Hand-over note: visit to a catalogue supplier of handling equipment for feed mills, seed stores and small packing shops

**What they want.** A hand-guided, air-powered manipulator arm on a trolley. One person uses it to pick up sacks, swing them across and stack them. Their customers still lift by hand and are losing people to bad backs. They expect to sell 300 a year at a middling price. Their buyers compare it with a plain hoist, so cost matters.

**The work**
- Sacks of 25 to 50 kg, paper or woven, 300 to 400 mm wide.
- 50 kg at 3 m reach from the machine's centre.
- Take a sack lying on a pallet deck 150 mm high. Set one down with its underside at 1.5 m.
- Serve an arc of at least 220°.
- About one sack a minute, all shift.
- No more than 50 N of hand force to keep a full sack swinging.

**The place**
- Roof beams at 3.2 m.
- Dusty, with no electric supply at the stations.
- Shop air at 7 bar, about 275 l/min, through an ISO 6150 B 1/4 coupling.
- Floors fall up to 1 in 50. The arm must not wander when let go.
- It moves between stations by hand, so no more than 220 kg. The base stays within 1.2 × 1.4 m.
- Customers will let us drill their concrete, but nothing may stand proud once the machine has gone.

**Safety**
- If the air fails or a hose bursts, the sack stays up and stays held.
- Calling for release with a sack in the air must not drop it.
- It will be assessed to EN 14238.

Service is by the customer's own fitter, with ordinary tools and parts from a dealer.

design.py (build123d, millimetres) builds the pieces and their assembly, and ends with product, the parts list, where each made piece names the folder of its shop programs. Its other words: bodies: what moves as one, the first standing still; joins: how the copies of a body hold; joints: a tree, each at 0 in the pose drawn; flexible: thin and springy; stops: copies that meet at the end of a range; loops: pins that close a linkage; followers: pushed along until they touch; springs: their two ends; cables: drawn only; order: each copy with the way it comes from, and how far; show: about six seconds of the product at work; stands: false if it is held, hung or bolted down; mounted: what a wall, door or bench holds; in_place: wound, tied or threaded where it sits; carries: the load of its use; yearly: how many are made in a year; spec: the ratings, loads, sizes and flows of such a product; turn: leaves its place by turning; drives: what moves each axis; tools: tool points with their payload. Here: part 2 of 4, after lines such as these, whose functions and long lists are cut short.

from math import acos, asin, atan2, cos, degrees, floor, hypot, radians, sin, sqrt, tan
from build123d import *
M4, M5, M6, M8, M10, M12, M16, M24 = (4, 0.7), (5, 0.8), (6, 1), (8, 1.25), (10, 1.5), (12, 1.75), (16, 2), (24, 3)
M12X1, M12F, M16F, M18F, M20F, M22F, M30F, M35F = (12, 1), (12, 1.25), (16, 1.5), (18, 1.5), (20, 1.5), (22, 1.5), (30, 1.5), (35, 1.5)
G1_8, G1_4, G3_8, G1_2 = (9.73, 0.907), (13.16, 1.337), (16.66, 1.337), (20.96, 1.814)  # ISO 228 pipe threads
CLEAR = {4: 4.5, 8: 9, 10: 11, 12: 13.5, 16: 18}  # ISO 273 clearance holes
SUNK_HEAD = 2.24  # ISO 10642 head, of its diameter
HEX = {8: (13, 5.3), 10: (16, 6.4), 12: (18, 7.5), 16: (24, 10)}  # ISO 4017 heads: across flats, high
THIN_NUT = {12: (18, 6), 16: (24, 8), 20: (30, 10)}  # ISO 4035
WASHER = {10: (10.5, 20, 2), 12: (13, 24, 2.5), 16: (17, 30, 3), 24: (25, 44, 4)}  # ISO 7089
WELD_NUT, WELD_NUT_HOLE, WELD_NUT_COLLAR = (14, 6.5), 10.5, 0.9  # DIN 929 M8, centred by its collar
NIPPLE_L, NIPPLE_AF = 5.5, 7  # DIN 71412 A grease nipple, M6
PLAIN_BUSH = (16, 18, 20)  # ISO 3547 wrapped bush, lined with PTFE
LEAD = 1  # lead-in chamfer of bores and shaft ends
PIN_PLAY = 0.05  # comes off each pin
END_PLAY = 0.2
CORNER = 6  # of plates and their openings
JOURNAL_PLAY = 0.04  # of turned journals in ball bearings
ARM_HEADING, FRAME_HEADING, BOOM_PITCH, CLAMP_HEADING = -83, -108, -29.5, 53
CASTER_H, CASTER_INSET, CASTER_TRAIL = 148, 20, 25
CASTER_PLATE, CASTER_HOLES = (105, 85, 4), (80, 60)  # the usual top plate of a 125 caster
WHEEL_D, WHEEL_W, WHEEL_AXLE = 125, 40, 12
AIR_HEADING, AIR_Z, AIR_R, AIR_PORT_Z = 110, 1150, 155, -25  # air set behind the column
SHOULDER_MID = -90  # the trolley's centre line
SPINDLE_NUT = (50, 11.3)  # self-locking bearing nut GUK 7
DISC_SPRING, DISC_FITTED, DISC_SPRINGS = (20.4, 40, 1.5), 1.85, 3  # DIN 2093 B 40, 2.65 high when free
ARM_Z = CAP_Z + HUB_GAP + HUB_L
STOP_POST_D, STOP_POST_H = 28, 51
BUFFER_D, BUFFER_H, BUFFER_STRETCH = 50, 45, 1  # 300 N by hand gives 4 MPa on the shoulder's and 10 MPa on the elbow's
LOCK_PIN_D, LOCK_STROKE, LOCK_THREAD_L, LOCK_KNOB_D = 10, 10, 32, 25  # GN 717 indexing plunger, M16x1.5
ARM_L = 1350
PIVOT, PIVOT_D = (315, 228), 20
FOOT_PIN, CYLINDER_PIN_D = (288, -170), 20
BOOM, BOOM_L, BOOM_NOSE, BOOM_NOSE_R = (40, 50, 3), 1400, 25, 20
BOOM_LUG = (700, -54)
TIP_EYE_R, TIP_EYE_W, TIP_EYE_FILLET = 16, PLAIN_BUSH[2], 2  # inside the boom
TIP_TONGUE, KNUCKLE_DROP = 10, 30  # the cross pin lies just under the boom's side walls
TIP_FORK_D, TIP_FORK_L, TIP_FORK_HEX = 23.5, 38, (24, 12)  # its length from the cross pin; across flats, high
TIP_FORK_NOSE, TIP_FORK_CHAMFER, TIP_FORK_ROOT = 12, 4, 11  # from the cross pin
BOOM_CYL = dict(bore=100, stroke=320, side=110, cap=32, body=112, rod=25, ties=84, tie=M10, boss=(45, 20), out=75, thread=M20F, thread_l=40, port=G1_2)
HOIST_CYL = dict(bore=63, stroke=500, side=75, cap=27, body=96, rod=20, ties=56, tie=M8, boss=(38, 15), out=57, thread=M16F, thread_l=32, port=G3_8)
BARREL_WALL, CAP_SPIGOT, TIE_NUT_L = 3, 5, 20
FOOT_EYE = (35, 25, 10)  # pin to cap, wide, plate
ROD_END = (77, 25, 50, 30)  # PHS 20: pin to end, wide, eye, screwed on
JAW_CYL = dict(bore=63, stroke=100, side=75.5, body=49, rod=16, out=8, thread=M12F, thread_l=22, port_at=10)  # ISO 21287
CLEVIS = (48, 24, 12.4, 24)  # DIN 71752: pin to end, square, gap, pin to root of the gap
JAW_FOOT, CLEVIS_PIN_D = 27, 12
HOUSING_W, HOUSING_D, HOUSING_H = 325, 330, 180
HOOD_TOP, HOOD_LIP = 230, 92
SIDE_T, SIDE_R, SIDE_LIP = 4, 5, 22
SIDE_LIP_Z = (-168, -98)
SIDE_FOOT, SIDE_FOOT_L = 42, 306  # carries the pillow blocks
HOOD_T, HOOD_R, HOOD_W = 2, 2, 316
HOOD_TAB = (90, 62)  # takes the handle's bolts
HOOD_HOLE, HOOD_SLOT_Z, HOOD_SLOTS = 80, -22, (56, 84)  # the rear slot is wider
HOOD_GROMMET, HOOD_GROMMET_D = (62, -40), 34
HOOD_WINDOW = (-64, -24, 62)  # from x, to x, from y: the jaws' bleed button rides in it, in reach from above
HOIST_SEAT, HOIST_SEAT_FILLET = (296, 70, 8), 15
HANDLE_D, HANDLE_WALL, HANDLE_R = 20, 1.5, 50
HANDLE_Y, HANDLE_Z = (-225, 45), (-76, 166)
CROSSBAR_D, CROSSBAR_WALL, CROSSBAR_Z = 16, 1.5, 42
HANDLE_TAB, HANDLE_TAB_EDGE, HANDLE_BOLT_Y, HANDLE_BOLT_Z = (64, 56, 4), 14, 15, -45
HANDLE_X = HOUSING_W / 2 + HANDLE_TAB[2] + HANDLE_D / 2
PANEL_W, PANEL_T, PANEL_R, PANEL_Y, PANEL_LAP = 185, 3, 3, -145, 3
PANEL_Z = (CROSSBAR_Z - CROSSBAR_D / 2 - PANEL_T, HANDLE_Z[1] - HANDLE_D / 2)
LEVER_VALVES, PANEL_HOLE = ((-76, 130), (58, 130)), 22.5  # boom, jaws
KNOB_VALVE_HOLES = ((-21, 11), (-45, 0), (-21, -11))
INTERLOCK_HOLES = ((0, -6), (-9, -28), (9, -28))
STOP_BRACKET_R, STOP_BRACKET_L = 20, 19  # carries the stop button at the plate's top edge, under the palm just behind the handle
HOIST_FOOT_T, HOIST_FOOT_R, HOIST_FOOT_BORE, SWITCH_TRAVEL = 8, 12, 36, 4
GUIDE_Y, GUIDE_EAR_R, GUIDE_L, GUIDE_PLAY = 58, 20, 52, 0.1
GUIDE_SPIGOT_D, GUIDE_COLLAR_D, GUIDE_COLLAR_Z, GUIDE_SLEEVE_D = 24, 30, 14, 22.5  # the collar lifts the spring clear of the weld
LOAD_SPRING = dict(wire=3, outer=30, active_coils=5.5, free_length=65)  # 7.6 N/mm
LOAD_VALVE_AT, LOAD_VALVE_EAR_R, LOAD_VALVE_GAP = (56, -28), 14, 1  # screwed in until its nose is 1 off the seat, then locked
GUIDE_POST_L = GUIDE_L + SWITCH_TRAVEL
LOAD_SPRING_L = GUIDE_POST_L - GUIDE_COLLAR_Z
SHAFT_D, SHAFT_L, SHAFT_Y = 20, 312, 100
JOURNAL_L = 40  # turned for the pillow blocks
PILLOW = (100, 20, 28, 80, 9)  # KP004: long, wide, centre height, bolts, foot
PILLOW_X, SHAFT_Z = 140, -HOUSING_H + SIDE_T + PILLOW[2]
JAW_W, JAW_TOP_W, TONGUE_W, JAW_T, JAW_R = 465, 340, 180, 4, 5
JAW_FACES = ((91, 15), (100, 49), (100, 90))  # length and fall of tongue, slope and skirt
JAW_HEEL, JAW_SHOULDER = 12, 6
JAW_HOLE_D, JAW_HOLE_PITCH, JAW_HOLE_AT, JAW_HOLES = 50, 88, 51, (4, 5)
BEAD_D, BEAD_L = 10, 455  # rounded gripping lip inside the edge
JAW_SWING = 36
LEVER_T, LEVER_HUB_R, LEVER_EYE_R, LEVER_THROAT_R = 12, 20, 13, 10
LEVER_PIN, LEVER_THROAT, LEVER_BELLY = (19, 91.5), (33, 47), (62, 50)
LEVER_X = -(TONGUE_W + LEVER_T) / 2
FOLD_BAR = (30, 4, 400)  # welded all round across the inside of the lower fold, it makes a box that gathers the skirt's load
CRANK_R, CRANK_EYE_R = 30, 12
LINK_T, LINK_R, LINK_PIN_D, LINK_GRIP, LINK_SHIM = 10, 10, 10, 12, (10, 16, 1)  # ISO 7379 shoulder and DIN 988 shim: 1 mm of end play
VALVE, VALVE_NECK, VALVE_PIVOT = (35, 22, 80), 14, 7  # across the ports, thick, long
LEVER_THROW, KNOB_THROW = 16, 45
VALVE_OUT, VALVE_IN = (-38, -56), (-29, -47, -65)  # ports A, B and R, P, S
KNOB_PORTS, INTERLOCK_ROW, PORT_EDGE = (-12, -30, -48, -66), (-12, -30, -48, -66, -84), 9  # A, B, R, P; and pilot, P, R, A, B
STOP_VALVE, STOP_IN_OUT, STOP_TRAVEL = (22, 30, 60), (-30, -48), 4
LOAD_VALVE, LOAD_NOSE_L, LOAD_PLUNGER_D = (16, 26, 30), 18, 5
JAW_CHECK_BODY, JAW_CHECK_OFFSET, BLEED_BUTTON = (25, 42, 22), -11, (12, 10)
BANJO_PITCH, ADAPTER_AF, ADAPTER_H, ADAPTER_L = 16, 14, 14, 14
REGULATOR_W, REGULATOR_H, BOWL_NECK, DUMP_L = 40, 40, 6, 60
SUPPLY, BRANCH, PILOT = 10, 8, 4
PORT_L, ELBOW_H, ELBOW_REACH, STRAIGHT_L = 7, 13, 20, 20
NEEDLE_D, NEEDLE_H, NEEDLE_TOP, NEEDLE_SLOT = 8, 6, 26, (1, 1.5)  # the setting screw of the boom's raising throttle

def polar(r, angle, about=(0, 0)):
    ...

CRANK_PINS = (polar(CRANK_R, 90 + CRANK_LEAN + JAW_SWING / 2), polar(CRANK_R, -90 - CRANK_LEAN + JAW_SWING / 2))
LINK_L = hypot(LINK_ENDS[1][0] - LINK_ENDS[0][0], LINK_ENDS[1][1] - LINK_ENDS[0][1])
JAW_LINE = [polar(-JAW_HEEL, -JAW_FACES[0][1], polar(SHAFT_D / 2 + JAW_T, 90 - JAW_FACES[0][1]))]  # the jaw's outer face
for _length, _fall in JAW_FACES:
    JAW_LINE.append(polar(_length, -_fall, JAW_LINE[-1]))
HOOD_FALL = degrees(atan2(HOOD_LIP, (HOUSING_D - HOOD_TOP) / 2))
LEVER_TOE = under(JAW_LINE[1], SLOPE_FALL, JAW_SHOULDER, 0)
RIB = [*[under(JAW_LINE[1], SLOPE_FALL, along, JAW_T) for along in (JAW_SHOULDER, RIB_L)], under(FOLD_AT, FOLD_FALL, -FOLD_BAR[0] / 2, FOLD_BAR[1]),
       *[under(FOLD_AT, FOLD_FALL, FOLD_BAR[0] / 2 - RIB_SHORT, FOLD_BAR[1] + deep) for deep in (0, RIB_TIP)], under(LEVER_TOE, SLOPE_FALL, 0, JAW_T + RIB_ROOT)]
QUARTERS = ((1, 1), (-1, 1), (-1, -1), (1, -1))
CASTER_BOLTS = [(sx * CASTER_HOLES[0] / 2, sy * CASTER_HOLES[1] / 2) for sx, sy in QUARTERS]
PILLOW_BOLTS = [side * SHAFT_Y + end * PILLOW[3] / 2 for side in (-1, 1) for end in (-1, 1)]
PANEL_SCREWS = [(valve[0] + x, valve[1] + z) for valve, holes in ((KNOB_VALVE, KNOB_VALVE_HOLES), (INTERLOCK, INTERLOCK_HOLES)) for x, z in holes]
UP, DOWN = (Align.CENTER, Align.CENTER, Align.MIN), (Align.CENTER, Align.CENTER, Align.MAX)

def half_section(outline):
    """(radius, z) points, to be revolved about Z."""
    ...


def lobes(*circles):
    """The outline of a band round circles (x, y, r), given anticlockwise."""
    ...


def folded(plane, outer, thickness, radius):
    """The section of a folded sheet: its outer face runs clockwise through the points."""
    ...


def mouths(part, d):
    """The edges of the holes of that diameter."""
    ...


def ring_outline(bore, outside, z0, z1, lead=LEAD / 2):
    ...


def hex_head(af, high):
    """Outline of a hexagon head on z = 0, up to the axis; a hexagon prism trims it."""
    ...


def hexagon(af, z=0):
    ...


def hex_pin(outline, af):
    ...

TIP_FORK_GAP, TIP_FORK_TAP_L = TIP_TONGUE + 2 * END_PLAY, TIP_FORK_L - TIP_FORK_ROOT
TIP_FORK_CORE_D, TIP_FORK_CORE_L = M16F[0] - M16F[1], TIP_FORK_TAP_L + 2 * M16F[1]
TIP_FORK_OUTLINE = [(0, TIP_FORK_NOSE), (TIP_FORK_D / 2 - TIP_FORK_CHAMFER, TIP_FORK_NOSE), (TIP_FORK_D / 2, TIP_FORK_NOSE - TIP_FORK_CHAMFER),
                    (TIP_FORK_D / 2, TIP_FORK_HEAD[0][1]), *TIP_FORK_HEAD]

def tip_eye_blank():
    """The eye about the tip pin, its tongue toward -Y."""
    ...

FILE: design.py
def make_tip_eye():
    with BuildPart() as part:
        extrude(tip_eye_blank(), amount=TIP_EYE_W / 2, both=True)
        Hole(PLAIN_BUSH[1] / 2)
        with BuildSketch(Plane.YZ):  # the tongue's end is round about the cross pin
            with Locations((-KNUCKLE_DROP, 0)):
                Rectangle(TIP_EYE_W, 2 * TIP_EYE_W, align=(Align.MAX, Align.CENTER))
                Circle(TIP_EYE_W / 2, mode=Mode.SUBTRACT)
                Circle(CLEVIS_PIN_D / 2)
        extrude(amount=TIP_TONGUE, both=True, mode=Mode.SUBTRACT)
        for d in (PLAIN_BUSH[1], CLEVIS_PIN_D):
            chamfer(mouths(part, d), LEAD / 2)
    return part.part


def make_tip_fork():
    """Its cross pin along Y, its shank toward -Z."""
    with BuildPart() as part:
        revolve(half_section(TIP_FORK_OUTLINE), Axis.Z)
        extrude(hexagon(TIP_FORK_HEX[0]), amount=TIP_FORK_L, both=True, mode=Mode.INTERSECT)
        with Locations(Pos(0, 0, -TIP_FORK_L) * Rot(180, 0, 0)):
            Hole(M16F[0] / 2, TIP_FORK_TAP_L)
            Hole(TIP_FORK_CORE_D / 2, TIP_FORK_CORE_L)
        with Locations((0, 0, -TIP_FORK_ROOT)):
            Box(2 * TIP_FORK_D, TIP_FORK_GAP, TIP_FORK_L, align=UP, mode=Mode.SUBTRACT)
        with Locations(Plane.XZ):
            Hole(CLEVIS_PIN_D / 2)
    return part.part


# ---------------------------------------------------------------- clamp
SIDE_BEND = SIDE_T + SIDE_R
HOOD_BEND = HOOD_T + HOOD_R
HOOD_TAB_X = HOUSING_W / 2 - SIDE_T
HANDLE_PATH = [(side * HANDLE_X, y, z) for side, run in ((-1, 1), (1, -1))
               for y, z in ((HANDLE_Y[1], HANDLE_Z[0]), (HANDLE_Y[0], HANDLE_Z[0]), (HANDLE_Y[0], HANDLE_Z[1]))[::run]]
CROSSBAR_COPE = HANDLE_D + 2 * END_PLAY
CROSSBAR_END = HANDLE_X - round(sqrt((HANDLE_D / 2) ** 2 - (CROSSBAR_D / 2 - CROSSBAR_WALL) ** 2), 1)
HOIST_BOLTS = [(sx * HOIST_CYL["ties"] / 2, sy * HOIST_CYL["ties"] / 2) for sx, sy in QUARTERS]
GUIDES = [(0, side * GUIDE_Y) for side in (-1, 1)]
GUIDE_SPIGOT_R = GUIDE_SPIGOT_D / 2 - END_PLAY / 2
GUIDE_SLEEVE_OUTLINE = ring_outline(PLAIN_BUSH[1], GUIDE_SLEEVE_D, 0, GUIDE_L)
GUIDE_SLEEVE_OUTLINE[1:3] = [(GUIDE_SPIGOT_R - LEAD / 2, 0), (GUIDE_SPIGOT_R, LEAD / 2), (GUIDE_SPIGOT_R, HOIST_FOOT_T), (GUIDE_COLLAR_D / 2, HOIST_FOOT_T),
                             (GUIDE_COLLAR_D / 2, GUIDE_COLLAR_Z), (GUIDE_SLEEVE_D / 2, GUIDE_COLLAR_Z)]
GUIDE_POST_OUTLINE = ring_outline(CLEAR[10], PLAIN_BUSH[0] - GUIDE_PLAY, 0, GUIDE_POST_L)
JOURNAL_R = (SHAFT_D - JOURNAL_PLAY) / 2
SHAFT_END = [(JOURNAL_R - LEAD, SHAFT_L / 2), (JOURNAL_R, SHAFT_L / 2 - LEAD), (JOURNAL_R, SHAFT_L / 2 - JOURNAL_L), (SHAFT_D / 2, SHAFT_L / 2 - JOURNAL_L - LEAD)]
SHAFT_OUTLINE = [(0, SHAFT_L / 2), *SHAFT_END, *[(r, -z) for r, z in reversed(SHAFT_END)], (0, -SHAFT_L / 2)]


def side_web():
    """The side plate between its bends, with a relief above each lip and a hole for each handle bolt."""
    front, root, relief = HOUSING_D / 2, HOUSING_D / 2 - SIDE_BEND, SIDE_LIP_Z[1] + SIDE_T
    with BuildSketch() as sketch:
        Polygon((0, 0), (0, SIDE_BEND - HOUSING_H), (SIDE_FOOT_L / 2, SIDE_BEND - HOUSING_H), (SIDE_FOOT_L / 2, SIDE_LIP_Z[0]), (root, SIDE_LIP_Z[0]),
                (root, SIDE_LIP_Z[1]), (root - SIDE_T, SIDE_LIP_Z[1]), (root - SIDE_T, relief), (front, relief), (front, -HOOD_LIP), (HOOD_TOP / 2, 0), align=None)
        with Locations((HANDLE_BOLT_Y, HANDLE_BOLT_Z)):
            Circle(CLEAR[8] / 2, mode=Mode.SUBTRACT)
        mirror(about=Plane.YZ)
    return sketch.sketch


def make_side_plate():
    """Outer face on z = 0; the lips and the foot turn inward, to +Z."""
    lip_plane, foot_plane = Plane.XZ.offset(-SIDE_LIP_Z[0]), Plane.YZ
    with BuildPart() as part:
        extrude(side_web(), amount=SIDE_T, dir=(0, 0, 1))
        lip = extrude(folded(lip_plane, [(HOUSING_D / 2, SIDE_LIP), (HOUSING_D / 2, 0), (HOUSING_D / 2 - SIDE_BEND - 1, 0)], SIDE_T, SIDE_R),
                      amount=SIDE_LIP_Z[1] - SIDE_LIP_Z[0], dir=(0, 1, 0))
        mirror(lip, about=Plane.YZ)
        extrude(folded(foot_plane, [(SIDE_BEND + 1 - HOUSING_H, 0), (-HOUSING_H, 0), (-HOUSING_H, SIDE_FOOT)], SIDE_T, SIDE_R), amount=SIDE_FOOT_L / 2, both=True)
        with Locations(*[Pos(y, -HOUSING_H, HOUSING_W / 2 - PILLOW_X) * Rot(90, 0, 0) for y in PILLOW_BOLTS]):
            Hole(WELD_NUT_HOLE / 2, 2 * SIDE_T)
    return part.part


def make_hoist_seat():
    """A bar across the housing, with an arm for each guide post."""
    with BuildPart() as part:
        with BuildSketch() as sketch:
            RectangleRounded(*HOIST_SEAT[:2], CORNER)
            SlotCenterToCenter(2 * GUIDE_Y, 2 * GUIDE_EAR_R, rotation=90)
            roots = sketch.vertices().filter_by_position(Axis.X, -GUIDE_Y, GUIDE_Y).filter_by_position(Axis.Y, 1 - GUIDE_Y, GUIDE_Y - 1)
            fillet(roots, HOIST_SEAT_FILLET)
        extrude(amount=-HOIST_SEAT[2])
        with Locations(*[Pos(x, y, -HOIST_SEAT[2]) * Rot(180, 0, 0) for x, y in GUIDES]):
            CounterSinkHole(CLEAR[10] / 2, SUNK_HEAD * M10[0] / 2, counter_sink_angle=90)
    return part.part


def make_hoist_foot():
    """Its underside on z = 0."""
    (front, rear), corners = [(*guide, GUIDE_EAR_R) for guide in GUIDES], [(*bolt, HOIST_FOOT_R) for bolt in HOIST_BOLTS]
    with BuildPart() as part:
        extrude(lobes((*LOAD_VALVE_AT, LOAD_VALVE_EAR_R), corners[0], rear, *corners[1:3], front), amount=HOIST_FOOT_T)
        Hole(HOIST_FOOT_BORE / 2)
        with Locations(*GUIDES):
            Hole(GUIDE_SPIGOT_D / 2)
        with Locations(LOAD_VALVE_AT):
            Hole(M12X1[0] / 2)
        with Locations(*[Pos(x, y) * Rot(180, 0, 0) for x, y in HOIST_BOLTS]):
            CounterSinkHole(CLEAR[8] / 2, SUNK_HEAD * M8[0] / 2, counter_sink_angle=90)
    return part.part


def make_guide_sleeve():
    with BuildPart() as part:
        revolve(half_section(GUIDE_SLEEVE_OUTLINE), Axis.Z)
    return part.part


def make_guide_post():
    with BuildPart() as part:
        revolve(half_section(GUIDE_POST_OUTLINE), Axis.Z)
    return part.part


def make_load_spring():
    with BuildPart() as part:
        Cylinder(LOAD_SPRING["outer"] / 2, LOAD_SPRING_L, align=UP)
        Hole(LOAD_SPRING["outer"] / 2 - LOAD_SPRING["wire"])
    return part.part


def hood_window():
    """It runs back over the rear slope to the lip."""
    left, right, start = HOOD_WINDOW
    with BuildSketch() as sketch:
        with Locations((left, start)):
            RectangleRounded(right - left, HOUSING_D, CORNER, align=(Align.MIN, Align.MIN))
    return sketch.sketch


def hood_top_cuts():
    """Openings in the hood's top, and the reliefs beside its tabs."""
    with BuildSketch() as sketch:
        RectangleRounded(HOOD_HOLE, HOOD_HOLE, CORNER)
        with Locations(HOOD_GROMMET):
            Circle(HOOD_GROMMET_D / 2)
        with GridLocations(2 * HOOD_TAB_X, HOOD_TAB[0] + HOOD_T, 2, 2):
            Rectangle(2 * (HOOD_BEND + HOOD_T), HOOD_T)
    return sketch.sketch


def make_hood():
    top, front = HOOD_TOP / 2, HOUSING_D / 2
    with BuildPart() as part:
        extrude(folded(Plane.YZ, [(-front, -HOOD_LIP), (-top, 0), (top, 0), (front, -HOOD_LIP)], HOOD_T, HOOD_R), amount=HOOD_W / 2, both=True)
        with GridLocations(2 * HOOD_TAB_X, 0, 2, 1):
            Box(2 * HOOD_BEND, HOOD_TAB[0], 2 * HOOD_BEND, mode=Mode.SUBTRACT)
        tab = extrude(folded(Plane.XZ, [(HOOD_TAB_X - HOOD_BEND - 1, 0), (HOOD_TAB_X, 0), (HOOD_TAB_X, -HOOD_TAB[1])], HOOD_T, HOOD_R), amount=HOOD_TAB[0] / 2, both=True)
        mirror(tab, about=Plane.YZ)
        extrude(hood_top_cuts(), amount=2 * HOOD_T, both=True, mode=Mode.SUBTRACT)
        extrude(hood_window(), amount=-HOUSING_H, mode=Mode.SUBTRACT)
        with Locations(*[Plane.YZ.shift_origin((0, side * HANDLE_BOLT_Y, HANDLE_BOLT_Z)) for side in (-1, 1)]):
            Hole(WELD_NUT_HOLE / 2)
        for side, width in zip((-1, 1), HOOD_SLOTS):  # the levers' horns swing out through these
            with Locations(Pos(LEVER_X, side * front, -HOOD_LIP) * Rot(-side * HOOD_FALL, 0, 0)):
                Box(width, 2 * (HOOD_LIP + HOOD_SLOT_Z) / sin(radians(HOOD_FALL)), 4 * HOOD_T, mode=Mode.SUBTRACT)
    return part.part


def make_jaw():
    """Along X, about its shaft; +Y is outward."""
    (_, _), (slope_l, slope_fall), (_, skirt_fall) = JAW_FACES
    slope = Plane(Pos(0, *JAW_LINE[1]) * Rot(-slope_fall, 0, 0))
    skirt = Plane(Pos(0, *JAW_LINE[2]) * Rot(-skirt_fall, 0, 0))
    knee = slope_l - (JAW_R + JAW_T) * tan(radians(skirt_fall - slope_fall) / 2) - 1
    with BuildPart() as part:
        extrude(folded(Plane.YZ, JAW_LINE, JAW_T, JAW_R), amount=JAW_W / 2, both=True)
        with BuildSketch(slope):  # the tongue is narrow, and the slope widens to the skirt
            Polygon((TONGUE_W / 2, -slope_l), (JAW_W, -slope_l), (JAW_W, knee), (JAW_W / 2, knee), (JAW_TOP_W / 2, JAW_SHOULDER), (TONGUE_W / 2, JAW_SHOULDER), align=None)
            mirror(about=Plane.YZ)
        extrude(amount=slope_l, both=True, mode=Mode.SUBTRACT)
        for face, count in zip((slope, skirt), JAW_HOLES):
            with Locations(face.location * Pos(0, JAW_HOLE_AT)), GridLocations(JAW_HOLE_PITCH, 0, count, 1):
                Hole(JAW_HOLE_D / 2, 2 * JAW_T)
    return part.part


def make_jaw_shaft():
    with BuildPart() as part:
        revolve(half_section(SHAFT_OUTLINE), Axis.Z)
    return part.part


def make_jaw_bead():
    with BuildPart() as part:
        Cylinder(BEAD_D / 2, BEAD_L)
    return part.part


def make_fold_bar():
    with BuildPart() as part:
        Box(FOLD_BAR[2], *FOLD_BAR[:2])
    return part.part


def make_jaw_lever():
    """A horn that the cylinder's foot clears when the jaws are shut; its toe runs on as a rib."""
    eye_in, eye_out = polar(LEVER_EYE_R, 180 + JAW_SWING, LEVER_PIN), polar(LEVER_EYE_R, 45, LEVER_PIN)
    hub_in, hub_low = polar(LEVER_HUB_R, 90 + JAW_SWING), polar(LEVER_HUB_R, -100)
    with BuildPart() as part:
        with BuildSketch():
            with BuildLine():
                FilletPolyline(hub_in, LEVER_THROAT, eye_in, radius=LEVER_THROAT_R)
                ThreePointArc(eye_in, polar(LEVER_EYE_R, 120, LEVER_PIN), eye_out)
                ThreePointArc(eye_out, LEVER_BELLY, LEVER_TOE)
                Polyline(LEVER_TOE, *RIB, hub_low)
                ThreePointArc(hub_low, polar(LEVER_HUB_R, 200), hub_in)
            make_face()
        extrude(amount=LEVER_T, dir=(0, 0, 1))
        Hole((SHAFT_D + END_PLAY) / 2)
        with Locations(LEVER_PIN):
            Hole(CLEVIS_PIN_D / 2)
        chamfer(mouths(part, CLEVIS_PIN_D), LEAD / 2)
    return part.part


def crank(pin):
    with BuildPart() as part:
        with BuildSketch():
            Polygon(polar(LEVER_HUB_R, -90), *reversed(RIB), LEVER_TOE, JAW_LINE[1], polar(LEVER_HUB_R, 75), align=None)
        extrude(amount=LEVER_T)
        extrude(lobes((0, 0, LEVER_HUB_R), (*pin, CRANK_EYE_R)), amount=LEVER_T)
        Cylinder(LEVER_HUB_R, LEVER_T, align=UP)
        Hole((SHAFT_D + END_PLAY) / 2)
        with Locations(pin):
            Hole(M8[0] / 2)
    return part.part


def make_front_crank():
    return crank(CRANK_PINS[0])


def make_rear_crank():
    return crank(CRANK_PINS[1])


def make_cross_link():
    with BuildPart() as part:
        extrude(lobes((0, 0, LINK_R), (LINK_L, 0, LINK_R)), amount=LINK_T)
        with Locations((0, 0), (LINK_L, 0)):
            Hole(LINK_PIN_D / 2)
        chamfer(mouths(part, LINK_PIN_D), LEAD / 2)
    return part.part


def make_handle_loop():
    with BuildPart() as part:
        with BuildLine() as path:
            FilletPolyline(*HANDLE_PATH, radius=HANDLE_R)
        with BuildSketch(Plane(HANDLE_PATH[0], z_dir=(0, -1, 0))):
            Circle(HANDLE_D / 2)
            Circle(HANDLE_D / 2 - HANDLE_WALL, mode=Mode.SUBTRACT)
        sweep(path=path.line)
    return part.part


def make_crossbar():
    with BuildPart() as part:
        with BuildSketch(Plane.YZ):
            Circle(CROSSBAR_D / 2)
            Circle(CROSSBAR_D / 2 - CROSSBAR_WALL, mode=Mode.SUBTRACT)
        extrude(amount=CROSSBAR_END, both=True)
        with GridLocations(2 * HANDLE_X, 0, 2, 1):
            Hole(CROSSBAR_COPE / 2)
    return part.part


def make_handle_tab():
    """Its bolts lie on y = 0."""
    with BuildPart() as part:
        with BuildSketch():
            with Locations((0, HANDLE_TAB_EDGE - HANDLE_TAB[1] / 2)):
                RectangleRounded(*HANDLE_TAB[:2], CORNER)
        extrude(amount=HANDLE_TAB[2])
        with GridLocations(2 * HANDLE_BOLT_Y, 0, 2, 1):
            Hole(CLEAR[8] / 2)
    return part.part


def make_control_plate():
    """A channel that opens toward the operator."""
    lip, back = HANDLE_Y[0] - PANEL_LAP, PANEL_Y + PANEL_T
    with BuildPart() as part:
        extrude(folded(Plane.YZ, [(lip, PANEL_Z[1]), (back, PANEL_Z[1]), (back, PANEL_Z[0]), (lip, PANEL_Z[0])], PANEL_T, PANEL_R), amount=PANEL_W / 2, both=True)
        with BuildSketch(Plane.XZ.offset(-back)):
            with Locations(*LEVER_VALVES):
                Circle(PANEL_HOLE / 2)
            with Locations(*PANEL_SCREWS):
                Circle(CLEAR[4] / 2)
        extrude(amount=PANEL_T, mode=Mode.SUBTRACT)
    return part.part


def make_stop_bracket():
    """About the stop valve; its edge toward -Y is welded to the control plate."""
    with BuildPart() as part:
        extrude(lobes((0, 0, STOP_BRACKET_R), (-STOP_BRACKET_R, -STOP_BRACKET_L, 0), (STOP_BRACKET_R, -STOP_BRACKET_L, 0)), amount=PANEL_T)
        Hole(PANEL_HOLE / 2)
    return part.part


# ---------------------------------------------------------------- bought: fasteners, bearings, seals
def turned(outline):
    with BuildPart() as part:
        revolve(half_section(outline), Axis.Z)
    return part.part


def ring(bore, outside, z0, z1):
    return turned([(bore / 2, z0), (outside / 2, z0), (outside / 2, z1), (bore / 2, z1)])


def shank(d, length):
    return [(0, -length), (d / 2 - 0.6, -length), (d / 2, 0.6 - length), (d / 2, 0)]


def hex_bolt(d, length):
    return hex_pin([*shank(d, length), *hex_head(*HEX[d])], HEX[d][0])


def keyed_screw(outline, key, depth):
    with BuildPart() as part:
        revolve(half_section(outline), Axis.Z)
        extrude(hexagon(key, outline[-1][1]), amount=-depth, mode=Mode.SUBTRACT)
    return part.part


def cap_screw(d, length, head, key):
    return keyed_screw([*shank(d, length), (head / 2, 0), (head / 2, 0.9 * d), (head / 2 - 0.1 * d, d), (0, d)], key, 0.55 * d)


def sunk_screw(d, length, key):
    head = SUNK_HEAD * d / 2
    return keyed_screw([*shank(d, length)[:3], (d / 2, d / 2 - head), (head, 0), (0, 0)], key, 0.375 * d)


def nut(d, af, high, collar=0):
    corner = af / 2 / cos(radians(30)) + 0.1
    edge = (corner - af / 2) * tan(radians(30))
    with BuildPart() as part:
        revolve(half_section([(d / 2, 0), (af / 2, 0), (corner, edge), (corner, high - edge), (af / 2, high), (d / 2, high)]), Axis.Z)
        extrude(hexagon(af), amount=high, mode=Mode.INTERSECT)
        if collar:
            revolve(half_section([(d / 2, high), (0.47 * af, high), (0.4 * af, collar), (d / 2, collar)]), Axis.Z)
    return part.part


def make_weld_nut():
    with BuildPart() as part:
        add(nut(M8[0], *WELD_NUT))
        add(ring(M8[0], WELD_NUT_HOLE - 0.1, -WELD_NUT_COLLAR, 0))
    return part.part


def make_nipple():
    with BuildPart() as part:
        revolve(half_section([*shank(M6[0], NIPPLE_L), (2.4, 3), (2.4, 5.5), (3.25, 7), (3.25, 8), (1.5, 10), (0, 10)]), Axis.Z)
        extrude(hexagon(NIPPLE_AF), amount=3)
    return part.part


def make_disc_spring():
    """As fitted; its outer edge stands on z = 0."""
    r, R, t = DISC_SPRING[0] / 2, DISC_SPRING[1] / 2, DISC_SPRING[2]
    return turned([(R, 0), (R, t), (r + 1, DISC_FITTED), (r, DISC_FITTED), (r, DISC_FITTED - t), (R - 1, 0)])


LOCK_BODY_L, LOCK_GUIDE_L, LOCK_STEM_D = LOCK_THREAD_L + 6, 28, 5


def make_lock_body():
    """Its nose on z = 0, the knob toward +Z."""
    with BuildPart() as part:
        Cylinder(M16F[0] / 2, LOCK_THREAD_L, align=UP)
        extrude(hexagon(M16F[0], LOCK_THREAD_L), amount=LOCK_BODY_L - LOCK_THREAD_L)
        Hole(LOCK_STEM_D / 2 + 0.05)
        Cylinder(LOCK_PIN_D / 2 + 0.03, LOCK_GUIDE_L, align=UP, mode=Mode.SUBTRACT)
    return part.part


def make_lock_pin():
    """Drawn back, with its knob turned to the rest position."""
    r, stem, knob, foot = LOCK_PIN_D / 2, LOCK_STEM_D / 2, LOCK_KNOB_D / 2, LOCK_BODY_L + LOCK_STROKE
    return turned([(0, 0), (r - LEAD, 0), (r, LEAD), (r, LOCK_GUIDE_L), (stem, LOCK_GUIDE_L), (stem, foot), (8, foot), (7, foot + 9), (knob, foot + 13), (knob, foot + 17),
                   (8, foot + 20), (0, foot + 21)])


def washer(d):
    return ring(*WASHER[d][:2], 0, WASHER[d][2])


def make_pan_screw():
    with BuildPart() as part:
        revolve(half_section([*shank(M4[0], 12), (4, 0), (4, 1.4), (2.45, 3.1), (0, 3.1)]), Axis.Z)
        with Locations((0, 0, 3.1)), PolarLocations(0, 2, angular_range=180):
            Box(4.4, 0.9, 1.8, align=DOWN, mode=Mode.SUBTRACT)
    return part.part


def make_e_clip():
    with BuildPart() as part:
        Cylinder(9.25, 1.1, align=UP)
        Hole(4.5)
        Box(10, 7.6, 3, align=(Align.MIN, Align.CENTER, Align.CENTER), mode=Mode.SUBTRACT)
    return part.part


def make_spindle_nut():
    outside, high = SPINDLE_NUT
    with BuildPart() as part:
        Cylinder(outside / 2, high, align=UP)
        Hole(M35F[0] / 2)
        with PolarLocations(outside / 2, 4):
            Box(5, 5, 2 * high, mode=Mode.SUBTRACT)
    return part.part


def raceway(bearing, z):
    """Radius of a tapered bearing's outer raceway, z below the cone's back face."""
    return bearing[1] / 2 - 1.5 - z * tan(radians(14))


def cone(bearing):
    """Inner ring with its rollers, back face on z = 0."""
    bore, outside, _, wide, _, corner = bearing
    r, rib = bore / 2, (bore + outside) / 4 - 1
    return turned([(r, -corner), (r + corner, 0), (rib, 0), (rib, -3), (raceway(bearing, 4.2), -4.2), (raceway(bearing, wide - 1), 1 - wide), (r + 3, 1 - wide), (r + 3, -wide), (r, -wide)])


def cup(bearing):
    _, outside, total, _, wide, _ = bearing
    return turned([(raceway(bearing, total - wide), wide - total), (outside / 2, wide - total), (outside / 2, -total), (raceway(bearing, total), -total)])


def lip_seal(size):
    """Its closed face on z = 0, the lip below."""
    r, R, wide = size[0] / 2, size[1] / 2, size[2]
    return turned([(r + 1, 0), (R, 0), (R, -wide), (R - 2, -wide), (R - 2, -2), (r + 2.5, -2), (r + 2.5, 1 - wide), (r, 2 - wide), (r, 3 - wide), (r + 1, -2)])

def make_cable_tie(section, tubes):
    """Round a box section and the tubes (x, d) on top of it; along Z."""
    wide, high, wall = section
    x, y, r = wide / 2 - 2 * wall, high / 2 - 2 * wall, 2 * wall
    circles = [(x, y, r), *[(at, high / 2 + d / 2, d / 2 + 0.5) for at, d in tubes], (-x, y, r), (-x, -y, r), (x, -y, r)]
    with BuildPart() as part:
        extrude(lobes(*[(a, b, c + 1.2) for a, b, c in circles]), amount=2.4, both=True)
        extrude(lobes(*circles), amount=2.4, both=True, mode=Mode.SUBTRACT)
    return part.part


def make_tube_plug():
    bore = HANDLE_D / 2 - HANDLE_WALL
    ribs = [point for z in (-3, -6, -9) for point in ((bore - 1, z), (bore + 0.04, z), (bore + 0.04, z - 0.6), (bore - 1, z - 1.6))]  # 0.5 over the bore when free
    return turned([(0, 3), (HANDLE_D / 2 - 2, 2.5), (HANDLE_D / 2, 1), (HANDLE_D / 2, 0), (bore - 1, 0), *ribs, (bore - 1, -12), (bore - 2.5, -12), (bore - 2.5, 0), (0, 0)])


def make_buffer():
    return turned(ring_outline(STOP_POST_D - BUFFER_STRETCH, BUFFER_D, STOP_POST_H - BUFFER_H, STOP_POST_H, LEAD))


def grommet(hole, bore, grip, flange=3):
    """Its groove from z = -grip to 0."""
    r, R = hole / 2, hole / 2 + flange
    return turned([(bore / 2, 2), (R, 2), (R, 0), (r, 0), (r, -grip), (R, -grip), (R, -grip - 2), (bore / 2, -grip - 2)])


# ---------------------------------------------------------------- bought: casters and pillow blocks
FORK_TOP, KINGPIN_D = -10, 14  # z from the top of the caster
AXLE_Z = WHEEL_D / 2 - CASTER_H


def make_caster_plate():
    with BuildPart() as part:
        with BuildSketch():
            RectangleRounded(*CASTER_PLATE[:2], 10)
        extrude(amount=-CASTER_PLATE[2])
        with Locations(*CASTER_BOLTS):
            Hole(CLEAR[10] / 2)
        revolve(half_section([(0, -1), (31, -1), (31, FORK_TOP), (KINGPIN_D / 2, FORK_TOP), (KINGPIN_D / 2, -19.2), (11, -19.2), (11, -21), (0, -21)]), Axis.Z)
    return part.part


def make_caster_fork():
    leg_y = WHEEL_W / 2 + 3
    with BuildPart() as part:
        with Locations((0, 0, FORK_TOP)):
            Cylinder(32, 9, align=DOWN)
            Hole(KINGPIN_D / 2 + 0.1)
        leg = Plane.XZ.offset(leg_y) * lobes((-18, -17, 0), (CASTER_TRAIL, AXLE_Z, 15), (18, -17, 0))
        mirror(extrude(leg, amount=3, dir=(0, -1, 0)), about=Plane.XZ)
        with Locations(Plane.XZ.shift_origin((CASTER_TRAIL, 0, AXLE_Z))):
            Cylinder(WHEEL_AXLE / 2, 2 * leg_y + 2)
            with Locations((0, 0, leg_y + 5), (0, 0, -leg_y - 5)):
                Cylinder(9, 6)
    return part.part


def make_caster_wheel():
    r, half, bore = WHEEL_D / 2, WHEEL_W / 2, WHEEL_AXLE / 2 + 0.05
    side = [(bore, half + 2.8), (18, half + 2.8), (20, 8), (r - 14, 8), (r - 12, half), (r - 4, half), (r, half - 4)]
    return turned(side + [(a, -b) for a, b in reversed(side)])


INSERT_D, INSERT_COLLAR = 30, 19


def make_pillow_block():
    """About its shaft, which runs along Z; the foot is at -Y."""
    long, wide, centre, bolts, foot = PILLOW
    with BuildPart() as part:
        Cylinder(centre - 1, wide - 4)
        with Locations((0, foot / 2 - centre)):
            Box(long, foot, wide)
        with Locations((0, -centre / 2)):
            Box(2 * centre - 2, centre, wide - 4)
        Hole(INSERT_D / 2)
        with Locations(Plane.XZ), GridLocations(bolts, 0, 2, 1):
            Hole(5)
    return part.part


def make_pillow_insert():
    with BuildPart() as part:
        revolve(half_section([(SHAFT_D / 2, -9.5), (INSERT_D / 2 + 1, -9.5), (INSERT_D / 2 + 1, -8), (INSERT_D / 2, -8), (INSERT_D / 2, 8), (INSERT_D / 2 + 1, 8),
                              (INSERT_D / 2 + 1, INSERT_COLLAR), (SHAFT_D / 2, INSERT_COLLAR)]), Axis.Z)
        with Locations(Pos(0, 0, INSERT_COLLAR - 5) * Rot(-90, 0, 0)):
            Cylinder(M5[0] / 2, INSERT_D, align=UP, mode=Mode.SUBTRACT)
    return part.part


# ---------------------------------------------------------------- bought: cylinders, along Z from the back of the rear cap
def overall(cyl):
    return cyl["body"] + cyl["stroke"]


def cylinder_cap(cyl, front):
    """Outer face on z = 0, spigot toward +Z, port on +X."""
    side, thick, rod = cyl["side"], cyl["cap"], cyl["rod"]
    with BuildPart() as part:
        with BuildSketch():
            RectangleRounded(side, side, side / 9)
        extrude(amount=thick)
        with Locations((0, 0, thick)):
            Cylinder(cyl["bore"] / 2, CAP_SPIGOT, align=UP)
        revolve(half_section([(cyl["bore"] / 2 - 1.6, thick + 1), (cyl["bore"] / 2, thick + 1), (cyl["bore"] / 2, thick + 3.8), (cyl["bore"] / 2 - 1.6, thick + 3.8)]), Axis.Z, mode=Mode.SUBTRACT)
        with Locations((0, 0, 8)):  # cushion chamber
            Cylinder(rod / 2 + 4, thick, align=UP, mode=Mode.SUBTRACT)
        if front:
            with BuildSketch():  # cast pockets between the rim, the boss and the ribs to the corners
                RectangleRounded(side - 10, side - 10, 4)
                Circle(cyl["boss"][0] / 2 + 3, mode=Mode.SUBTRACT)
                with GridLocations(cyl["ties"], cyl["ties"], 2, 2):
                    Circle(cyl["tie"][0] / 2 + 7, mode=Mode.SUBTRACT)
                with PolarLocations(0, 2, 45, 180):
                    Rectangle(2 * side, 5, mode=Mode.SUBTRACT)
            extrude(amount=4, mode=Mode.SUBTRACT)
            Cylinder(cyl["boss"][0] / 2, cyl["boss"][1], align=DOWN)
            Hole(rod / 2 + 2)
            with Locations((0, 0, -cyl["boss"][1])):
                Cylinder(rod / 2 + 5, 7, align=UP, mode=Mode.SUBTRACT)
        with GridLocations(cyl["ties"], cyl["ties"], 2, 2):
            Hole(cyl["tie"][0] / 2)
            Cylinder(cyl["tie"][0] / 2 + 2.5, TIE_NUT_L, align=UP, mode=Mode.SUBTRACT)
        with Locations(Plane.YZ.shift_origin((0, 0, thick / 2)).offset(side / 2)):
            Hole(cyl["port"][0] / 2, PORT_L + 4)
            Hole(4, side / 2)
            with Locations((side / 4, 0)):  # cushion needle
                Cylinder(4, 1.5, align=UP)
    return part.part


def barrel(cyl):
    return ring(cyl["bore"], cyl["bore"] + 2 * BARREL_WALL, cyl["cap"], overall(cyl) - cyl["cap"])


def tie_rod(cyl):
    """With a sleeve nut at each end, whose free thread takes the mountings."""
    r, length = cyl["tie"][0] / 2, overall(cyl)
    end = [(0, 15), (r, 15), (r, 0), (r + 2.5, 0), (r + 2.5, TIE_NUT_L), (r, TIE_NUT_L)]
    return turned(end + [(a, length - z) for a, z in reversed(end)])


def piston_span(cyl):
    return cyl["cap"] + CAP_SPIGOT, cyl["body"] - cyl["cap"] - CAP_SPIGOT


def piston_rod(cyl):
    (low, high), tip, r, thread = piston_span(cyl), overall(cyl) + cyl["out"], cyl["rod"] / 2, cyl["thread"][0] / 2
    return turned([(0, low), (thread, low), (thread, high), (r, high), (r, tip - cyl["thread_l"]), (thread, tip - cyl["thread_l"]), (thread, tip - 1), (thread - 1, tip), (0, tip)])


def piston(cyl):
    (low, high), r, hole = piston_span(cyl), cyl["bore"] / 2, cyl["thread"][0] / 2
    return turned([(hole, low), (r - 0.5, low), (r - 0.5, low + 5), (r - 5, low + 5), (r - 5, low + 11), (r - 0.5, low + 11), (r - 0.5, high - 13), (r - 2, high - 13),
                   (r - 2, high - 5), (r - 0.5, high - 5), (r - 0.5, high), (hole, high)])


def piston_seal(cyl):
    low, r = piston_span(cyl)[0], cyl["bore"] / 2
    return turned([(r - 5, low + 5.5), (r - 1.5, low + 5.5), (r + 0.6, low + 7.5), (r + 0.6, low + 8.5), (r - 1.5, low + 10.5), (r - 5, low + 10.5)])


def wear_band(cyl):
    high = piston_span(cyl)[1]
    return ring(cyl["bore"] - 4, cyl["bore"] - 0.1, high - 13, high - 5)


def cap_ring(cyl):
    with BuildPart() as part:
        with Locations((0, 0, cyl["cap"] + 2.4)):
            Torus(cyl["bore"] / 2 - 0.8, 1)
    return part.part


def guide_bush(cyl):
    return ring(cyl["rod"] + 0.06, cyl["rod"] + 4, 7 - cyl["boss"][1], 8)


def rod_seal(cyl):
    return ring(cyl["rod"] - 1.4, cyl["rod"] + 10, -cyl["boss"][1], 7 - cyl["boss"][1])


def make_foot_eye():
    reach, wide, plate = FOOT_EYE
    with BuildPart() as part:
        with BuildSketch():
            RectangleRounded(BOOM_CYL["side"], BOOM_CYL["side"], BOOM_CYL["side"] / 9)
        extrude(amount=-plate)
        with GridLocations(BOOM_CYL["ties"], BOOM_CYL["ties"], 2, 2):
            Hole(CLEAR[10] / 2)
        extrude(Plane.YZ * lobes((0, -reach, 20), (28, -plate, 0), (-28, -plate, 0)), amount=wide / 2, both=True)
        with Locations(Plane.YZ.shift_origin((0, 0, -reach))):
            Hole(CYLINDER_PIN_D / 2)
    return part.part


def make_rod_end():
    """Its pin along X, its shank toward -Z."""
    reach, wide, eye, screwed = ROD_END
    with BuildPart() as part:
        revolve(half_section([(0, -reach), (14, -reach), (14, -32), (9, -20), (0, -20)]), Axis.Z)
        extrude(hexagon(THIN_NUT[20][0], -reach), amount=14)
        with Locations((0, 0, -reach)):
            Cylinder(M20F[0] / 2, screwed + 3, align=UP, mode=Mode.SUBTRACT)
        with Locations(Plane.YZ):
            Cylinder(eye / 2, wide - 6)
            Cylinder(CYLINDER_PIN_D / 2 + 4, wide)
            Hole(CYLINDER_PIN_D / 2)
    return part.part


JAW_CAP = 16
JAW_PORTS = (JAW_FOOT + JAW_CYL["port_at"], JAW_FOOT + overall(JAW_CYL) - JAW_CYL["port_at"])
JAW_ROD_TIP = JAW_FOOT + overall(JAW_CYL) + JAW_CYL["out"] + JAW_CYL["thread_l"]
JAW_NUT_Z = JAW_ROD_TIP - JAW_CYL["thread_l"]


def make_jaw_cylinder():
    """Along Z from the pin of its rear fork; ports on +X."""
    side, length, (_, square, gap, _) = JAW_CYL["side"], overall(JAW_CYL), CLEVIS
    with BuildPart() as part:
        with BuildSketch(Plane.XY.offset(JAW_FOOT - 9)):
            RectangleRounded(side, side, 10)
        extrude(amount=length + 9)
        with Locations((0, 0, JAW_FOOT + JAW_CAP)):
            Cylinder(JAW_CYL["bore"] / 2, length - 2 * JAW_CAP, align=UP, mode=Mode.SUBTRACT)
            Cylinder(JAW_CYL["rod"] / 2 + 0.03, length, align=UP, mode=Mode.SUBTRACT)
        for z, inward in zip(JAW_PORTS, (1, -1)):
            with Locations(Pos(side / 2, 0, z) * Rot(0, 90, 0)):
                Hole(G1_8[0] / 2, PORT_L + 2)
                Hole(2.5, 16)
            with Locations((side / 2 - 14, 0, z + inward * JAW_CAP / 4)):
                Cylinder(2, JAW_CAP / 2, mode=Mode.SUBTRACT)
        extrude(Plane.YZ * lobes((0, 0, 12), (16, JAW_FOOT - 9, 0), (-16, JAW_FOOT - 9, 0)), amount=square / 2, both=True)
        Box(gap, side, 2 * (JAW_FOOT - 9), mode=Mode.SUBTRACT)
        with Locations(Plane.YZ):
            Hole(CLEVIS_PIN_D / 2)
    return part.part


def make_jaw_rod():
    low, high = JAW_FOOT + JAW_CAP, JAW_FOOT + JAW_CYL["body"] - JAW_CAP
    bore, r, thread = JAW_CYL["bore"] / 2 - 0.03, JAW_CYL["rod"] / 2, JAW_CYL["thread"][0] / 2
    return turned([(0, low), (bore, low), (bore, high), (r, high), (r, JAW_NUT_Z), (thread, JAW_NUT_Z), (thread, JAW_ROD_TIP), (0, JAW_ROD_TIP)])


def make_rod_clevis():
    """Its pin along X, its shank toward -Z."""
    reach, square, gap, root = CLEVIS
    with BuildPart() as part:
        with Locations((0, 0, -reach)):
            Cylinder(10, 18, align=UP)
        extrude(Plane.YZ * lobes((0, 0, square / 2), (-square / 2, 18 - reach, 0), (square / 2, 18 - reach, 0)), amount=square / 2, both=True)
        Box(gap, 2 * square, 2 * root, mode=Mode.SUBTRACT)
        Hole(JAW_CYL["thread"][0] / 2)
        with Locations(Plane.YZ):
            Hole(CLEVIS_PIN_D / 2)
    return part.part


CLIP_AT = -CLEVIS[1] - END_PLAY


def make_clevis_pin():
    r, groove = (CLEVIS_PIN_D - PIN_PLAY) / 2, CLIP_AT - 1.15
    return turned([(0, groove - 3), (r - 1, groove - 3), (r, groove - 2), (r, groove), (4.5, groove), (4.5, CLIP_AT), (r, CLIP_AT), (r, 0), (9, 0), (9, 3), (0, 3)])


LINK_THREAD_L = 13


def make_link_screw():
    r = (LINK_PIN_D - PIN_PLAY) / 2
    return keyed_screw([*shank(M8[0], LINK_GRIP + LINK_THREAD_L)[:3], (M8[0] / 2, -LINK_GRIP), (r, -LINK_GRIP), (r, 0), (8, 0), (8, 7), (0, 7)], 5, 4)


# ---------------------------------------------------------------- bought: valves and fittings, screwed in toward -Z
SIDEWAYS = Rot(0, 90, 0)  # Z to +X
SOCKET_L = 11


def port_stub(thread):
    with BuildPart() as part:
        Cylinder(thread[0] / 2, PORT_L, align=DOWN)
        extrude(hexagon(round(thread[0] + 4)), amount=4)
    return part.part


def stem_bore(r, top):
    """The air's way from the end of a port stub up to z = top."""
    return turned([(0, -PORT_L), (r, -PORT_L), (r, top), (0, top)])


def straight_fitting(thread, tube):
    with BuildPart() as part:
        add(port_stub(thread))
        Cylinder(tube / 2 + 2.5, STRAIGHT_L, align=UP)
        Hole(tube / 2 - 1)
        with Locations((0, 0, STRAIGHT_L)):
            Hole(tube / 2, SOCKET_L)
    return part.part


def elbow_fitting(thread, tube):
    with BuildPart() as part:
        add(port_stub(thread))
        Cylinder(tube / 2 + 2.9, ELBOW_H + tube / 2 + 3, align=UP)
        with Locations(Pos(0, 0, ELBOW_H) * SIDEWAYS):
            Cylinder(tube / 2 + 2.5, ELBOW_REACH, align=UP)
            Cylinder(tube / 2 - 1.5, ELBOW_REACH, align=UP, mode=Mode.SUBTRACT)
            with Locations((0, 0, ELBOW_REACH)):
                Hole(tube / 2, SOCKET_L)
        add(stem_bore(tube / 2 - 1, ELBOW_H + tube / 2), mode=Mode.SUBTRACT)
    return part.part


CHECK_REACH, CHECK_MAIN_Y, CHECK_PILOT_Y = 24, -3, 8


def check_valve(thread, high):
    """Banjo with a pilot-operated check; line and pilot leave side by side along +X, and the button opposite bleeds the cylinder."""
    body = max(thread[0] / 2 + 2, 12.8)
    with BuildPart() as part:
        add(port_stub(thread))
        with Locations((0, 0, 4)):
            Cylinder(body, high - 6, align=UP)
        Cylinder(3, high, align=UP)
        with Locations(Pos(0, 0, ELBOW_H) * SIDEWAYS):
            Cylinder(4, body + 5, align=DOWN)
        for y, tube in ((CHECK_MAIN_Y, BRANCH), (CHECK_PILOT_Y, PILOT)):
            with Locations(Pos(0, y, ELBOW_H) * SIDEWAYS):
                Cylinder(tube / 2 + 2.3, CHECK_REACH, align=UP)
                with Locations((0, 0, CHECK_REACH)):
                    Hole(tube / 2, SOCKET_L)
        add(stem_bore(2.5, ELBOW_H), mode=Mode.SUBTRACT)
    return part.part


COLLET_L = 8  # a push-in socket stands so far out of its valve
JAW_CHECK_Z = 4 + JAW_CHECK_BODY[2] / 2
JAW_CHECK_PORTS = [*[Pos(JAW_CHECK_BODY[0] / 2, y, JAW_CHECK_Z) * SIDEWAYS for y in (-10, -24)],  # grip, open, and on to the rod's side
                   Pos(0, JAW_CHECK_OFFSET - JAW_CHECK_BODY[1] / 2, JAW_CHECK_Z) * Rot(90, 0, 0)]


def make_jaw_check_valve():
    """Two checks that pilot each other. The stem feeds the gripping side, and the button on top bleeds it."""
    with BuildPart() as part:
        add(port_stub(G1_8))
        with Locations((0, JAW_CHECK_OFFSET, JAW_CHECK_Z)):
            Box(*JAW_CHECK_BODY)
        with Locations((0, 0, JAW_CHECK_Z + JAW_CHECK_BODY[2] / 2)):
            Cylinder(BLEED_BUTTON[0] / 2, BLEED_BUTTON[1], align=UP)
        with Locations(*JAW_CHECK_PORTS):
            Cylinder(BRANCH / 2 + 2.3, COLLET_L, align=UP)
            with Locations((0, 0, COLLET_L)):
                Hole(BRANCH / 2, SOCKET_L)
        add(stem_bore(2.5, JAW_CHECK_Z), mode=Mode.SUBTRACT)
    return part.part


def banjo(thread, *outlets):
    """Push-in outlets (tube, height, heading) on one hollow stem."""
    top = max(z for _, z, _ in outlets)
    with BuildPart() as part:
        add(port_stub(thread))
        Cylinder(BRANCH / 2 + 2.9, top + BRANCH / 2 + 3, align=UP)
        for tube, z, heading in outlets:
            with Locations(Pos(0, 0, z) * Rot(0, 0, heading) * SIDEWAYS):
                Cylinder(tube / 2 + 2.5, ELBOW_REACH, align=UP)
                Cylinder(tube / 2 - 1.5, ELBOW_REACH, align=UP, mode=Mode.SUBTRACT)
                with Locations((0, 0, ELBOW_REACH)):
                    Hole(tube / 2, SOCKET_L)
        add(stem_bore(BRANCH / 2 - 1, top + BRANCH / 2), mode=Mode.SUBTRACT)
    return part.part


MANIFOLD_OUTLETS = [(BRANCH, ELBOW_H + k * BANJO_PITCH, heading) for k, heading in enumerate((0, 180, 90))]  # to the valves of jaws, boom and hoist
BRANCH_OUTLETS = [(BRANCH, ELBOW_H, 0), (PILOT, ELBOW_H, 180)]
ADAPTER_PORT = Pos(0, ADAPTER_L, ADAPTER_H) * Rot(-90, 0, 0)


def make_port_adapter():
    """An elbow whose socket, toward +Y, stands the jaws' check valve upright under the hood's window."""
    with BuildPart() as part:
        Cylinder(G1_8[0] / 2, PORT_L, align=DOWN)
        Box(ADAPTER_AF, ADAPTER_AF, ADAPTER_H + ADAPTER_AF / 2, align=UP)
        with Locations(ADAPTER_PORT):
            Cylinder(ADAPTER_AF / 2 - 0.25, ADAPTER_L, align=DOWN)
            Hole(G1_8[0] / 2, PORT_L + 2)
            Cylinder(2.5, ADAPTER_L, align=DOWN, mode=Mode.SUBTRACT)
        add(stem_bore(3, ADAPTER_H + 3), mode=Mode.SUBTRACT)
    return part.part


def silencer(thread, high):
    with BuildPart() as part:
        add(port_stub(thread))
        Cone(thread[0] / 2 + 1, thread[0] / 2 - 1, high, align=UP)
        with Locations((0, 0, 3)):
            Hole(thread[0] / 2 - 2, PORT_L + 3)
    return part.part


def make_lever_valve():
    """Panel face on z = 0, the body behind it; A and B on +X, supply and exhausts on -X. Its lever throws along Y, clear of the plate's lip."""
    wide, thick, long = VALVE
    with BuildPart() as part:
        Box(wide, thick, long, align=DOWN)
        Cylinder(M22F[0] / 2, VALVE_NECK, align=UP)
        with Locations((0, 0, 1)):
            Box(8.2, 2 * ((VALVE_NECK - VALVE_PIVOT) * tan(radians(LEVER_THROW)) + 3 / cos(radians(LEVER_THROW))), VALVE_NECK, align=UP, mode=Mode.SUBTRACT)
        with Locations(Plane.YZ.shift_origin((0, 0, VALVE_PIVOT))):
            Cylinder(1.5, 10)
        for side, ports in ((1, VALVE_OUT), (-1, VALVE_IN)):
            with Locations(*[Pos(side * wide / 2, 0, z) * Rot(0, side * 90, 0) for z in ports]):
                Hole(G1_8[0] / 2, PORT_L + 2)
    return part.part


def make_valve_lever():
    with BuildPart() as part:
        revolve(half_section([(0, 0), (3, 0), (3, 22), (5, 22), (7, 52), (5, 56), (0, 56)]), Axis.Z)
        with Locations(Plane.YZ):
            Cylinder(5, 8)
            Hole(1.53)
    return part.part


KNOB_SOCKETS, INTERLOCK_SOCKETS = [[Pos(0, VALVE[1], z) * Rot(-90, 0, 0) for z in row] for row in (KNOB_PORTS, INTERLOCK_ROW)]
KNOB_VALVE_SCREWS = [Pos(-up, 0, along) * Rot(90, 0, 0) for along, up in KNOB_VALVE_HOLES]
INTERLOCK_SCREWS = [Pos(x, 0, z) * Rot(90, 0, 0) for x, z in INTERLOCK_HOLES]


def plate_valve(ports, screws):
    """It hangs under z = 0 and lies on the plate at y = 0, with its ports on +Y."""
    with BuildPart() as part:
        Box(*VALVE[:2], PORT_EDGE - ports[-1].position.Z, align=(Align.CENTER, Align.MIN, Align.MAX))
        with Locations(*ports):
            Hole(G1_8[0] / 2, PORT_L + 1)
        with Locations(*screws):
            Hole(M4[0] / 2, 11)
    return part.part


def make_knob_valve():
    with BuildPart() as part:
        add(plate_valve(KNOB_SOCKETS, KNOB_VALVE_SCREWS))
        with Locations((0, VALVE[1] / 2, 0)):
            Hole(4.03, 6)
    return part.part


def make_interlock_valve():
    return plate_valve(INTERLOCK_SOCKETS, INTERLOCK_SCREWS)


LOAD_PORTS = [Pos(0, side * LOAD_VALVE[1] / 4, LOAD_NOSE_L + LOAD_VALVE[2]) for side in (-1, 1)]  # outlet, supply
LOAD_HEAD_Z, LOAD_HEAD = LOAD_NOSE_L + SWITCH_TRAVEL, (8, 3)  # of the plunger, pressed in


def make_load_valve():
    """The end of its threaded nose on z = 0, the tubes toward +Z."""
    with BuildPart() as part:
        Cylinder(M12X1[0] / 2, LOAD_NOSE_L, align=UP)
        with Locations((0, 0, LOAD_NOSE_L)):
            Box(*LOAD_VALVE, align=UP)
            Cylinder(LOAD_PLUNGER_D / 2 + 0.03, LOAD_NOSE_L, align=DOWN, mode=Mode.SUBTRACT)
            Cylinder(LOAD_HEAD[0] / 2 + 0.5, SWITCH_TRAVEL + LOAD_HEAD[1] + LOAD_VALVE_GAP, align=UP, mode=Mode.SUBTRACT)
        with Locations(*LOAD_PORTS):
            Cylinder(PILOT / 2 + 2.3, COLLET_L, align=UP)
            with Locations((0, 0, COLLET_L)):
                Hole(PILOT / 2, SOCKET_L)
    return part.part


def make_load_plunger():
    r, head, top = LOAD_PLUNGER_D / 2, LOAD_HEAD[0] / 2, LOAD_HEAD_Z + LOAD_HEAD[1]
    return turned([(0, -LOAD_VALVE_GAP), (r - 0.5, -LOAD_VALVE_GAP), (r, 0.5 - LOAD_VALVE_GAP), (r, LOAD_HEAD_Z), (head, LOAD_HEAD_Z), (head, top), (0, top)])


def make_valve_knob():
    with BuildPart() as part:
        revolve(half_section([(0, -6), (4, -6), (4, 1), (10.5, 1), (10.5, 8), (0, 8)]), Axis.Z)
        with Locations((0, 0, 8)):
            Box(20, 6, 12, align=UP)
    return part.part


STOP_PORTS = [*[Pos(0, STOP_VALVE[1] / 2, z) * Rot(-90, 0, 0) for z in STOP_IN_OUT], Pos(0, 0, -STOP_VALVE[2]) * Rot(180, 0, 0)]  # supply, outlet, exhaust


def make_stop_valve():
    with BuildPart() as part:
        Box(*STOP_VALVE, align=DOWN)
        Cylinder(M22F[0] / 2, VALVE_NECK, align=UP)
        with Locations((0, 0, VALVE_NECK)):
            Hole(6.05, VALVE_NECK)
        with Locations((0, 0, -16)):
            Cylinder(8, 16, align=UP, mode=Mode.SUBTRACT)
        with Locations(*STOP_PORTS):
            Hole(G1_8[0] / 2, PORT_L + 1)
    return part.part


STOP_CAP_Z, STOP_CAP_L = VALVE_NECK + STOP_TRAVEL, 7


def make_stop_plunger():
    return turned([(0, -3), (7.5, -3), (7.5, 0), (6, 0), (6, STOP_CAP_Z), (M8[0] / 2, STOP_CAP_Z), (M8[0] / 2, STOP_CAP_Z + STOP_CAP_L), (0, STOP_CAP_Z + STOP_CAP_L)])


def make_stop_button():
    return turned([(0, STOP_CAP_L + 1), (M8[0] / 2, STOP_CAP_L + 1), (M8[0] / 2, 0), (20, 0), (20, 5), (15, 9), (0, 11)])


UNION_L = 20


def union(upper, lower):
    ends = [[(lower / 2 - 1.5, UNION_L - SOCKET_L), (d / 2, UNION_L - SOCKET_L), (d / 2, UNION_L), (d / 2 + 3.5, UNION_L), (d / 2 + 3.5, 6), (lower / 2 + 2, 5)] for d in (upper, lower)]
    return turned(ends[0] + [(r, -z) for r, z in reversed(ends[1])])


def make_line_throttle():
    with BuildPart() as part:
        add(union(BRANCH, BRANCH))
        with Locations(Plane.YZ.offset(BRANCH / 2)):
            Cylinder(6, 10, align=UP)
            Cylinder(4, 18, align=UP)
    return part.part


def make_raising_throttle():
    """An elbow whose needle meters the air on its way to the tube; it flows back freely."""
    with BuildPart() as part:
        add(elbow_fitting(G1_8, BRANCH))
        with Locations((0, 0, NEEDLE_TOP)):
            Cylinder(NEEDLE_D / 2, NEEDLE_H, align=DOWN)
            Box(NEEDLE_D, *NEEDLE_SLOT, align=DOWN, mode=Mode.SUBTRACT)
    return part.part


def make_regulator():
    """It hangs under z = 0 by its neck; air runs from +X to -X."""
    with BuildPart() as part:
        Box(REGULATOR_W, REGULATOR_W, REGULATOR_H, align=DOWN)
        revolve(half_section([(0, 0), (M30F[0] / 2, 0), (M30F[0] / 2, 14), (13.5, 14), (13.5, 46), (11, 48), (0, 48)]), Axis.Z)
        with Locations(*[Pos(side * REGULATOR_W / 2, 0, AIR_PORT_Z) * Rot(0, side * 90, 0) for side in (1, -1)]):
            Hole(G1_4[0] / 2, PORT_L + 2)
            Hole(4, REGULATOR_W / 2 + 1)
        with Locations(Pos(0, REGULATOR_W / 2, AIR_PORT_Z) * Rot(-90, 0, 0)):
            Hole(G1_8[0] / 2, PORT_L + 2)
            Hole(1.5, REGULATOR_W / 2)
        with Locations(Pos(0, 0, -REGULATOR_H) * FLIP):
            Hole(M35F[0] / 2, BOWL_NECK)
    return part.part


def make_filter_bowl():
    return turned([(M35F[0] / 2, BOWL_NECK), (M35F[0] / 2, 0), (19, 0), (18, -55), (12, -68), (5, -70), (5, -82), (0, -82), (0, -67), (11, -65), (15, -54), (15, BOWL_NECK)])


def make_gauge():
    with BuildPart() as part:
        add(port_stub(G1_8))
        revolve(half_section([(0, 4), (19, 4), (20, 6), (20, 24), (18, 24), (18, 22), (0, 22)]), Axis.Z)
    return part.part


def make_dump_valve():
    with BuildPart() as part:
        add(port_stub(G1_4))
        with Locations((0, 0, 4)):
            Box(30, 30, DUMP_L - 4, align=UP)
        with Locations(Pos(0, 15, DUMP_L / 2 + 6) * Rot(-90, 0, 0)):  # lockable knob
            Cylinder(13, 8, align=UP)
            Box(36, 7, 20, align=UP)
        Hole(4)
        with Locations((0, 0, DUMP_L)):
            Hole(G1_4[0] / 2, PORT_L + 2)
    return part.part


def make_coupling_plug():  # ISO 6150 B, 1/4
    with BuildPart() as part:
        add(port_stub(G1_4))
        revolve(half_section([(0, 4), (5.9, 4), (5.9, 12), (4.1, 14), (4.1, 17), (5.9, 19), (5.9, 21), (4, 23), (4, 28), (0, 28)]), Axis.Z)
        Hole(2.7)
    return part.part


# ---------------------------------------------------------------- where the links stand
UPRIGHT = Rot(90, 0, 0)  # a flat piece's Y goes up, its Z to -y
ACROSS = Rot(-90, 0, 0)  # Z to +y
RISING = Rot(0, -90, 0)  # X goes up
FLIP = Rot(180, 0, 0)
ABREAST = Plane.YZ.location  # X to y, Y up, Z to x

BASE = Location()
BACK = Rot(0, 0, SHOULDER_MID + 180)
AIR = Rot(0, 0, AIR_HEADING) * Pos(AIR_R, 0, AIR_Z)
ARM = Pos(0, 0, ARM_Z) * Rot(0, 0, ARM_HEADING)
ELBOW = ARM * Pos(ARM_L, 0, 0)
FRAME = ELBOW * Rot(0, 0, FRAME_HEADING - ARM_HEADING)
JIB = FRAME * Pos(PIVOT[0], 0, PIVOT[1]) * Rot(0, -BOOM_PITCH, 0)
TIP = Pos((JIB * Pos(BOOM_L, 0, 0)).position) * Rot(0, 0, FRAME_HEADING)

LUG_R_FROM_PIVOT, LUG_ANGLE = hypot(*BOOM_LUG), degrees(atan2(BOOM_LUG[1], BOOM_LUG[0]))
LUG_AT = polar(LUG_R_FROM_PIVOT, BOOM_PITCH + LUG_ANGLE, PIVOT)
RAM_SPAN = hypot(LUG_AT[0] - FOOT_PIN[0], LUG_AT[1] - FOOT_PIN[1])
